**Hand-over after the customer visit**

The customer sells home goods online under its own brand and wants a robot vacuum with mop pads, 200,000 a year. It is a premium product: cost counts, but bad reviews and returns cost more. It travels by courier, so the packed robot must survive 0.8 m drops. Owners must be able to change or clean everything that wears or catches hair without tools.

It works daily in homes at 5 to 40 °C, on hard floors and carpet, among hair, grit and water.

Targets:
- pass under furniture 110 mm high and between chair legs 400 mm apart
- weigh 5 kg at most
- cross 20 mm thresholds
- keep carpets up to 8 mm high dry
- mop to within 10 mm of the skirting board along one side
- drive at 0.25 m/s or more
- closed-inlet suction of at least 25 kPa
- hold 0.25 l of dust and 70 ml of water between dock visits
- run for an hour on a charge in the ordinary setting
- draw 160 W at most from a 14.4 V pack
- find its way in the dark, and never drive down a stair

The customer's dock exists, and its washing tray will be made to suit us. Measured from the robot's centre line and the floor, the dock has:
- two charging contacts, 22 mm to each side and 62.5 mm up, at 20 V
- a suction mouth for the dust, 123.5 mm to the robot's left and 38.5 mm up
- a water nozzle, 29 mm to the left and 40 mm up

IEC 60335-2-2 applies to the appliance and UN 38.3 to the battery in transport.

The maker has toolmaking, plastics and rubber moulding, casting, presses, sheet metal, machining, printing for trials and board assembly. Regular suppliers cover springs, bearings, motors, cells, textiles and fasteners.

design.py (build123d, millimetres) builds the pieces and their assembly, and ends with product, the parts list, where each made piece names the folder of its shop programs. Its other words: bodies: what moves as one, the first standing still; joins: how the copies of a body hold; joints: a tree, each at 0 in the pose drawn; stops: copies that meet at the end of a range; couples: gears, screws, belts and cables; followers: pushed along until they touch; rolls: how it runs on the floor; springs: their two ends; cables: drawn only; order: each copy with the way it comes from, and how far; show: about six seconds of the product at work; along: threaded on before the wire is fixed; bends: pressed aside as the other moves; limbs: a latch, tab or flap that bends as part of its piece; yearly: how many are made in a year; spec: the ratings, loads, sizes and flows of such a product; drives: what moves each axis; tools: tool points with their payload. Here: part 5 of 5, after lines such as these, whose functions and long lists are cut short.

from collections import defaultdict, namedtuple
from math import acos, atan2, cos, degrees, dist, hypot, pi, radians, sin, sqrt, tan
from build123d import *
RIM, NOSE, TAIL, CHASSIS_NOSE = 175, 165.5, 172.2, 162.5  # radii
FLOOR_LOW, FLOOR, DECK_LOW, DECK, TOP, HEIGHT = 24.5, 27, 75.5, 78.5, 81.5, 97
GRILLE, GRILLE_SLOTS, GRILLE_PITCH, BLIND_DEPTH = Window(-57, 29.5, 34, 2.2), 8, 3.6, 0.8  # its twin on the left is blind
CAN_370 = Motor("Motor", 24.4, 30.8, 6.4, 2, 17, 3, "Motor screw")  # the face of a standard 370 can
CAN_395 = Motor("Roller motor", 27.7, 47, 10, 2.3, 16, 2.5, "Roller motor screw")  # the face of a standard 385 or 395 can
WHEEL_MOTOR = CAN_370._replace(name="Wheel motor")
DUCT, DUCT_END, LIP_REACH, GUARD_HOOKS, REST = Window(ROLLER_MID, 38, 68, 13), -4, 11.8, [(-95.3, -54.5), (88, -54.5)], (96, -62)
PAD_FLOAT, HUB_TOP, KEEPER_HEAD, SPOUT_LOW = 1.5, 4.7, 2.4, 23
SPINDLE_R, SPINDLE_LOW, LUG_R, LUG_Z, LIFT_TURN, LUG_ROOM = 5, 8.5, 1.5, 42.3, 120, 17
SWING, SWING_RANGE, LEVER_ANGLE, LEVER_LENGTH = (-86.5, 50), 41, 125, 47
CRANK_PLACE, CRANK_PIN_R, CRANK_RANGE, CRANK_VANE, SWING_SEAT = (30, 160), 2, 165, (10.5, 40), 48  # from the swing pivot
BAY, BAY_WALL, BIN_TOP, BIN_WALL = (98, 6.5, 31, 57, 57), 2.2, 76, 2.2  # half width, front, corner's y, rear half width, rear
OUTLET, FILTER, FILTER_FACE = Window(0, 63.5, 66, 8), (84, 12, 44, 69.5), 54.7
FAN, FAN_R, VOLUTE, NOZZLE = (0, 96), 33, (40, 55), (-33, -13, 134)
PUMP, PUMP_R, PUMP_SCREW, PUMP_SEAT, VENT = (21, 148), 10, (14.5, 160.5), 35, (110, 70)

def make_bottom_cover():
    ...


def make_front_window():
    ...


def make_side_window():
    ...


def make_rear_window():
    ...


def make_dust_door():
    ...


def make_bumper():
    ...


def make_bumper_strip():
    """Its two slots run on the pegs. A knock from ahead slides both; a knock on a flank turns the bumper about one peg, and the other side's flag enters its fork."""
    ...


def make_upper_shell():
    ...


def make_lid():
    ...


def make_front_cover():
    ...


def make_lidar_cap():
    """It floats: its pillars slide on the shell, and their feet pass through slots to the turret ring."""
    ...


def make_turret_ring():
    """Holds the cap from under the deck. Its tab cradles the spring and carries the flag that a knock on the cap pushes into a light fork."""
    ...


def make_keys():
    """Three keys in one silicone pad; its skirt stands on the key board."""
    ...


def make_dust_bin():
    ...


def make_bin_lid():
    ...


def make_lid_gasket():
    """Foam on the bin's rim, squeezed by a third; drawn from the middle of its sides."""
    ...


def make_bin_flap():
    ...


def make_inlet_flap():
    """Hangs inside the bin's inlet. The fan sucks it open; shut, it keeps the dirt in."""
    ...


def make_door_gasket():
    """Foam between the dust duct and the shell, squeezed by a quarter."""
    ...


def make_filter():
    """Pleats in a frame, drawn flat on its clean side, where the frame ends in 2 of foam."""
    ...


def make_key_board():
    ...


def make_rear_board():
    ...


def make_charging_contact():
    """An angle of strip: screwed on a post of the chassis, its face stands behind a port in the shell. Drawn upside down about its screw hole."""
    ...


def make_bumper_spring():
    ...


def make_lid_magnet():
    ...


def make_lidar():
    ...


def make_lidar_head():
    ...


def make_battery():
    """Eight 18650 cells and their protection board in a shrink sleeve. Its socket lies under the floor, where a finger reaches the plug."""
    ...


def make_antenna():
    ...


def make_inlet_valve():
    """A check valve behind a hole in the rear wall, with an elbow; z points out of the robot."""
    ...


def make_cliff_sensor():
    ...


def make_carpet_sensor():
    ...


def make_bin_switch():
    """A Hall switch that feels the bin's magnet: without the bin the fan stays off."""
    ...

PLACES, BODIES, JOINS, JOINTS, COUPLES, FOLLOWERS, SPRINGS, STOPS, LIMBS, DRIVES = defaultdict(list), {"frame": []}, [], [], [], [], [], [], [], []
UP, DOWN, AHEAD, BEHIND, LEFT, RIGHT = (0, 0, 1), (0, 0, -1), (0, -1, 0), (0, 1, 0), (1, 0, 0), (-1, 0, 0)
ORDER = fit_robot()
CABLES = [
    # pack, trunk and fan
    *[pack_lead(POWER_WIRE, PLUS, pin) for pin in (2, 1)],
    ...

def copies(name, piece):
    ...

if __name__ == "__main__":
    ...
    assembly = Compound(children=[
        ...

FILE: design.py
        PLACES["Antenna"][0] * make_antenna(),  # Antenna-1
        PLACES["Key board"][0] * make_key_board(),  # Key board-1
        PLACES["Keys"][0] * make_keys(),  # Keys-1
        PLACES["Rear board"][0] * make_rear_board(),  # Rear board-1
        PLACES["Upper shell"][0] * make_upper_shell(),  # Upper shell-1
        PLACES["Lidar"][0] * make_lidar(),  # Lidar-1
        PLACES["Lidar head"][0] * make_lidar_head(),  # Lidar head-1
        PLACES["Lidar cap"][0] * make_lidar_cap(),  # Lidar cap-1
        PLACES["Turret ring"][0] * make_turret_ring(),  # Turret ring-1
        *copies("Charging contact", make_charging_contact()),  # Charging contact
        PLACES["Rear window"][0] * make_rear_window(),  # Rear window-1
        PLACES["Dust door"][0] * make_dust_door(),  # Dust door-1
        PLACES["Inlet valve"][0] * make_inlet_valve(),  # Inlet valve-1
        *copies("Lid magnet", make_lid_magnet()),  # Lid magnet
        PLACES["Lid"][0] * make_lid(),  # Lid-1
        PLACES["Front cover"][0] * make_front_cover(),  # Front cover-1
        PLACES["Bumper"][0] * make_bumper(),  # Bumper-1
        PLACES["Front window"][0] * make_front_window(),  # Front window-1
        PLACES["Side window"][0] * make_side_window(),  # Side window-1
        *copies("Bumper spring", make_bumper_spring()),  # Bumper spring
        PLACES["Bumper strip"][0] * make_bumper_strip(),  # Bumper strip-1
        *copies("Cliff sensor", make_cliff_sensor()),  # Cliff sensor
        PLACES["Carpet sensor"][0] * make_carpet_sensor(),  # Carpet sensor-1
        PLACES["Battery"][0] * make_battery(),  # Battery-1
        PLACES["Bottom cover"][0] * make_bottom_cover(),  # Bottom cover-1
        PLACES["Dust bin"][0] * make_dust_bin(),  # Dust bin-1
        PLACES["Filter"][0] * make_filter(),  # Filter-1
        PLACES["Bin flap"][0] * make_bin_flap(),  # Bin flap-1
        PLACES["Inlet flap"][0] * make_inlet_flap(),  # Inlet flap-1
        PLACES["Door gasket"][0] * make_door_gasket(),  # Door gasket-1
        PLACES["Bin switch"][0] * make_bin_switch(),  # Bin switch-1
        PLACES["Bin lid"][0] * make_bin_lid(),  # Bin lid-1
        PLACES["Lid gasket"][0] * make_lid_gasket(),  # Lid gasket-1
    ])


def made(material, finish, *names, **more):
    return {name: {"folder": name.lower().replace(" ", "_"), "material": material, "finish": finish, **more} for name in names}


def bought(what, finish, material, grams, **more):
    return {"bought": what, "finish": finish, "material": material, "grams": grams, **more}


def tapped(d, pitch, spread, depth):
    return [{"male": False, "d": d, "pitch": pitch, "from": [0, y, 0], "to": [0, y, -depth]} for y in (spread / 2, -spread / 2)]


def can(motor, what, grams):
    """A bought motor: its case and its rotor."""
    return {motor.name: bought(what, "zinc steel", "steel", grams * 0.65, threads=tapped(motor.thread, {3: 0.5, 2.5: 0.45}[motor.thread], motor.screws, 4.5)), motor.name + " rotor": bought(what, "steel", "steel", grams * 0.35)}


BLACK, WHITE, IVORY = "#262626 plastic", "#f2f2f0 plastic", "#e9e4d6 plastic"
FAN_UNIT, LIDAR_UNIT = "brushless motor with suction fan and driver, 14.4 V 90 W 30 kPa", "360 degree lidar 5 V 2 W with belt motor"
GEARMOTOR, MICROSWITCH = "N20 DC motor with 298:1 gearbox, 12 V 1 W", "plunger microswitch 30 V 0.1 A"

product = {
    "name": "Robot vacuum and mop",
    "yearly": 200000,
    "pieces": {
        **made("PC-ABS V0", BLACK, "Chassis", "Bottom cover"),
        **made("ABS", BLACK, "Bumper strip", "Wheel", "Caster body", "Roller housing", "Roller core", "Drive plug", "Idle plug", "Fan cover", "Exhaust duct", "Dust duct", "Turret ring"),
        **made("ABS", "#333436 plastic", "Roller guard"),
        **made("PC-ABS", WHITE, "Upper shell", "Lid", "Front cover", "Bumper", "Lidar cap"),
        **made("ABS", "#444546 plastic", "Mop disc"),
        **made("PA6-GF30", BLACK, "Left wheel case", "Left wheel lid", "Right wheel case", "Right wheel lid", "Pivot bracket", "Brush case", "Brush lid",
               "Roller case", "Roller lid", "Idle cap", "Mop case", "Mop lid", "Swing arm", "Swing bracket"),
        **made("acetal (POM)", IVORY, "First gear", "Third gear", "Step gear", "Left lift sleeve", "Right lift sleeve", "Left sleeve cap", "Right sleeve cap"),
        **made("acetal (POM)", "#333436 plastic", "Caster roller", "Left latch", "Right latch"),
        **made("PA6", IVORY, "Second gear", "Output gear", "Roller gear"),
        **made("stainless steel 316", "stainless steel", "Spindle", "Motor pinion", "Roller pinion"),
        **made("sintered steel", "steel", "Counterweight", "Swing crank"),
        **made("PC", "#151217 plastic", "Front window", "Side window", "Rear window"),
        **made("PC", "clear", "Dust bin", "Bin lid"),
        **made("PC", "#dfe6e6 plastic", "Board shield"),
        **made("PP", "#dfe6e6 plastic", "Water tank", "Tank lid"),
        **made("TPE", "#2d2d2d rubber", "Tyre", "Brush hub"),
        **made("TPE", "#4b5056 rubber", "Roller sleeve"),
        **made("TPE", "#77787a rubber", "Guard lip"),
        **made("rubber EPDM", "black rubber", "Bellows", "Fan jacket", "Bin flap", "Inlet flap"),
        **made("rubber EPDM", "#f2f2f0 rubber", "Dust door"),
        **made("silicone", "#e6e6e4 rubber", "Keys"),
        **made("foam", "#303030 foam", "Fan seat", "Outlet gasket", "Lid gasket", "Port gasket", "Door gasket"),
        **made("fabric", "#e4e4e4 fabric", "Pad backing", "Hook tape"),
        **made("cold-heading steel C10C", "zinc steel", "Stem"),
        **made("brass C260", "gold", "Charging contact"),
        **made("stainless steel 304", "stainless steel", "Gear pin", "Wheel spring", "Swing spring", "Mop spring", "Bumper spring", "Latch spring"),
        **made("FR4", "green", "Main board", "Key board", "Rear board"),
        **can(CAN_370, "DC motor 370, 14.4 V 9 W", 52),
        **can(WHEEL_MOTOR, "DC motor 370, 14.4 V 9 W, with Hall encoder", 58),
        **can(CAN_395, "DC motor 395, 14.4 V 20 W", 105),
        "Swing motor": bought(GEARMOTOR, "brass", "steel", 9, threads=tapped(1.6, 0.35, 9, 3)),
        "Swing motor shaft": bought(GEARMOTOR, "steel", "steel", 1),
        "Fan": bought(FAN_UNIT, BLACK, "PA6-GF30", 180),
        "Impeller": bought(FAN_UNIT, "aluminium", "aluminium", 40),
        "Lidar": bought(LIDAR_UNIT, BLACK, "ABS", 115),
        "Lidar head": bought(LIDAR_UNIT, BLACK, "ABS", 55),
        "Battery": bought("lithium-ion pack 14.4 V 5200 mAh, 4S2P 18650, with protection board and thermistor", "#2f62b0 plastic", "PVC", 410),
        "Pump": bought("two-channel peristaltic water pump 14.4 V 2 W", WHITE, "ABS", 35),
        "Inlet valve": bought("check valve with elbow for a 3 mm hose", WHITE, "ABS", 1),
        "Relief valve": bought("silicone duckbill relief valve, opens at 0.1 bar", "#e6e6e4 rubber", "silicone", 0.2),
        "Vent patch": bought("weld-on vent membrane 10 mm, watertight", WHITE, "PP", 0.03),
        "Antenna": bought("adhesive 2.4 GHz antenna with coaxial lead", BLACK, "FR4", 0.3),
        "Speaker": bought("loudspeaker 28 mm 8 ohm 2 W", BLACK, "ABS", 9),
        "Filter": bought("pleated filter cartridge E11 with foam rim", "#f4f4f4 fabric", "felt", 12),
        "Pad pile": bought("tufted microfibre pile, round 138 mm", "#bfbfbf fabric", "fabric", 18),
        "Bristle tuft": bought("PA66 bristle tuft, 50 mm", "#8c8c8c plastic", "PA6", 0.3, flexible=True),
        "Cliff sensor": bought("infrared cliff sensor 3.3 V", "#4a4a4e plastic", "PC", 3),
        "Carpet sensor": bought("ultrasonic carpet sensor 3.3 V", "#58585a plastic", "aluminium", 4),
        "Obstacle sensor": bought("structured-light obstacle sensor 5 V 1 W", BLACK, "ABS", 22),
        "Wall sensor": bought("infrared wall sensor 3.3 V", BLACK, "ABS", 3),
        "Bumper switch": bought("optical fork sensor 3.3 V", BLACK, "PC", 1),
        "Optical switch": bought("reflective optical sensor 3.3 V", BLACK, "PC", 0.5),
        "Bin switch": bought("Hall sensor 3.3 V", BLACK, "PC", 0.5),
        "Drop switch": bought(MICROSWITCH, BLACK, "PA6", 1),
        "Drop switch plunger": bought(MICROSWITCH, "red plastic", "PA6", 0.02),
        "Bush": bought("sintered bronze bush 8 x 11 x 6", "bronze", "bronze", 1.9),
        **{f"{name} {ring} ring": {"bought": f"BEARING {size}"} for name, size in (("Lower", 6802), ("Upper", 6800), ("Idle", 685)) for ring in ("inner", "outer")},
        "Drag ring": {"bought": "ORING 10x1.5"},
        "Disc magnet": {"bought": "MAGNET 8x3"},
        "Lid magnet": {"bought": "MAGNET 6x1"},
        "Cross pin": {"bought": "ISO2338 2x10"},
        "Pivot pin": {"bought": "ISO2338 4x40"},
        "Swing pin": {"bought": "ISO2338 4x28"},
        "Crank pin": {"bought": "ISO2338 4x8"},
        "Caster axle": {"bought": "ISO2338 3x30"},
        "Large screw": {"bought": "TAPPING 2.9x9.5", "finish": "blackened steel"},
        "Long screw": {"bought": "TAPPING 2.9x25"},
        "Washer": {"bought": "ISO7089 M3"},
        "Short screw": {"bought": "TAPPING 2.9x6.5"},
        "Small screw": {"bought": "TAPPING 2.2x6.5"},
        "Motor screw": {"bought": "ISO7045 M3x5"},  # all machine screws have a locking patch
        "Roller motor screw": {"bought": "ISO7045 M2.5x5"},
        "Gearmotor screw": {"bought": "ISO7045 M1.6x4"},
    },
    "bodies": BODIES,
    "joins": JOINS,
    "joints": JOINTS,
    "stops": STOPS,
    "couples": COUPLES,
    "followers": FOLLOWERS,
    "springs": SPRINGS,
    "limbs": LIMBS,
    "bends": [["Bellows-1", "Dust bin-1"]],
    "rolls": {"along": AHEAD, "wheels": [["left wheel", "Tyre-1"], ["right wheel", "Tyre-2"], ["caster roller", "Caster roller-1"]]},
    "drives": DRIVES,
    "tools": [{"on": "Dust bin-1", "at": [0, 28, 50], "payload_kg": 0.1}, {"on": "Water tank-1", "at": [*VENT, 60], "payload_kg": 0.09}],
    "cables": CABLES,
    "order": ORDER,
    "show": [
        {"move": {"roll": 120, "roller": 1440, "side brush": -720, "left pad": -720, "right pad": 720, "lidar": 720, "impeller": 1440, "inlet flap": 50}, "seconds": 2, "steady": True},
        {"move": {"roll": 200, "roller": 2880, "side brush": -1440, "left pad": -1440, "right pad": 1440, "lidar": 1440, "swing crank": CRANK_RANGE}, "seconds": 1.5},
        {"move": {"roll": 280, "roller": 4320, "side brush": -2160, "left pad": -2160, "right pad": 2160, "lidar": 2160, "swing crank": 0}, "seconds": 1.5},
        {"move": {"roll": 330, "roller": 5400, "side brush": -2520, "lidar": 2520, "left lift": LIFT_TURN, "right lift": -LIFT_TURN,
                  "left pad float": -PAD_FLOAT, "right pad float": -PAD_FLOAT}, "seconds": 1},
    ],
    "spec": {
        "size": [None, 2 * RIM, HEIGHT],
        "grams": 4200,
        "volts": 14.4,
        "watts": 160,
        "work": [{"drive": "swing crank", "by": "motor", "out": "mop swing", "travel": SWING_RANGE, "rated": 150}],
        "loads": [{"in": "Water tank-1", "bar": 0.1}],  # at which its relief valve opens
        # the air passes 8.5 cm2 of duct, 5.2 behind the filter, 4 in the fan's barred eye, 2.2 in its nozzle and 5.9 in the grille
        "flows": [{"of": "air", "in": [DUCT.x, DUCT_END - 10, DUCT.z], "out": [0, 32, 50], "open": {"inlet flap": 70}, "bore": 8},
                  {"of": "air", "in": [0, BAY[4] + 5, OUTLET.z], "out": [*FAN, VOLUTE[1]], "bore": 6},
                  {"of": "air", "in": [sum(NOZZLE[:2]) / 2, NOZZLE[2] - 2, sum(VOLUTE) / 2], "out": [GRILLE.x, 155, GRILLE.z + 4 * GRILLE_PITCH], "bore": 10}],
    },
}
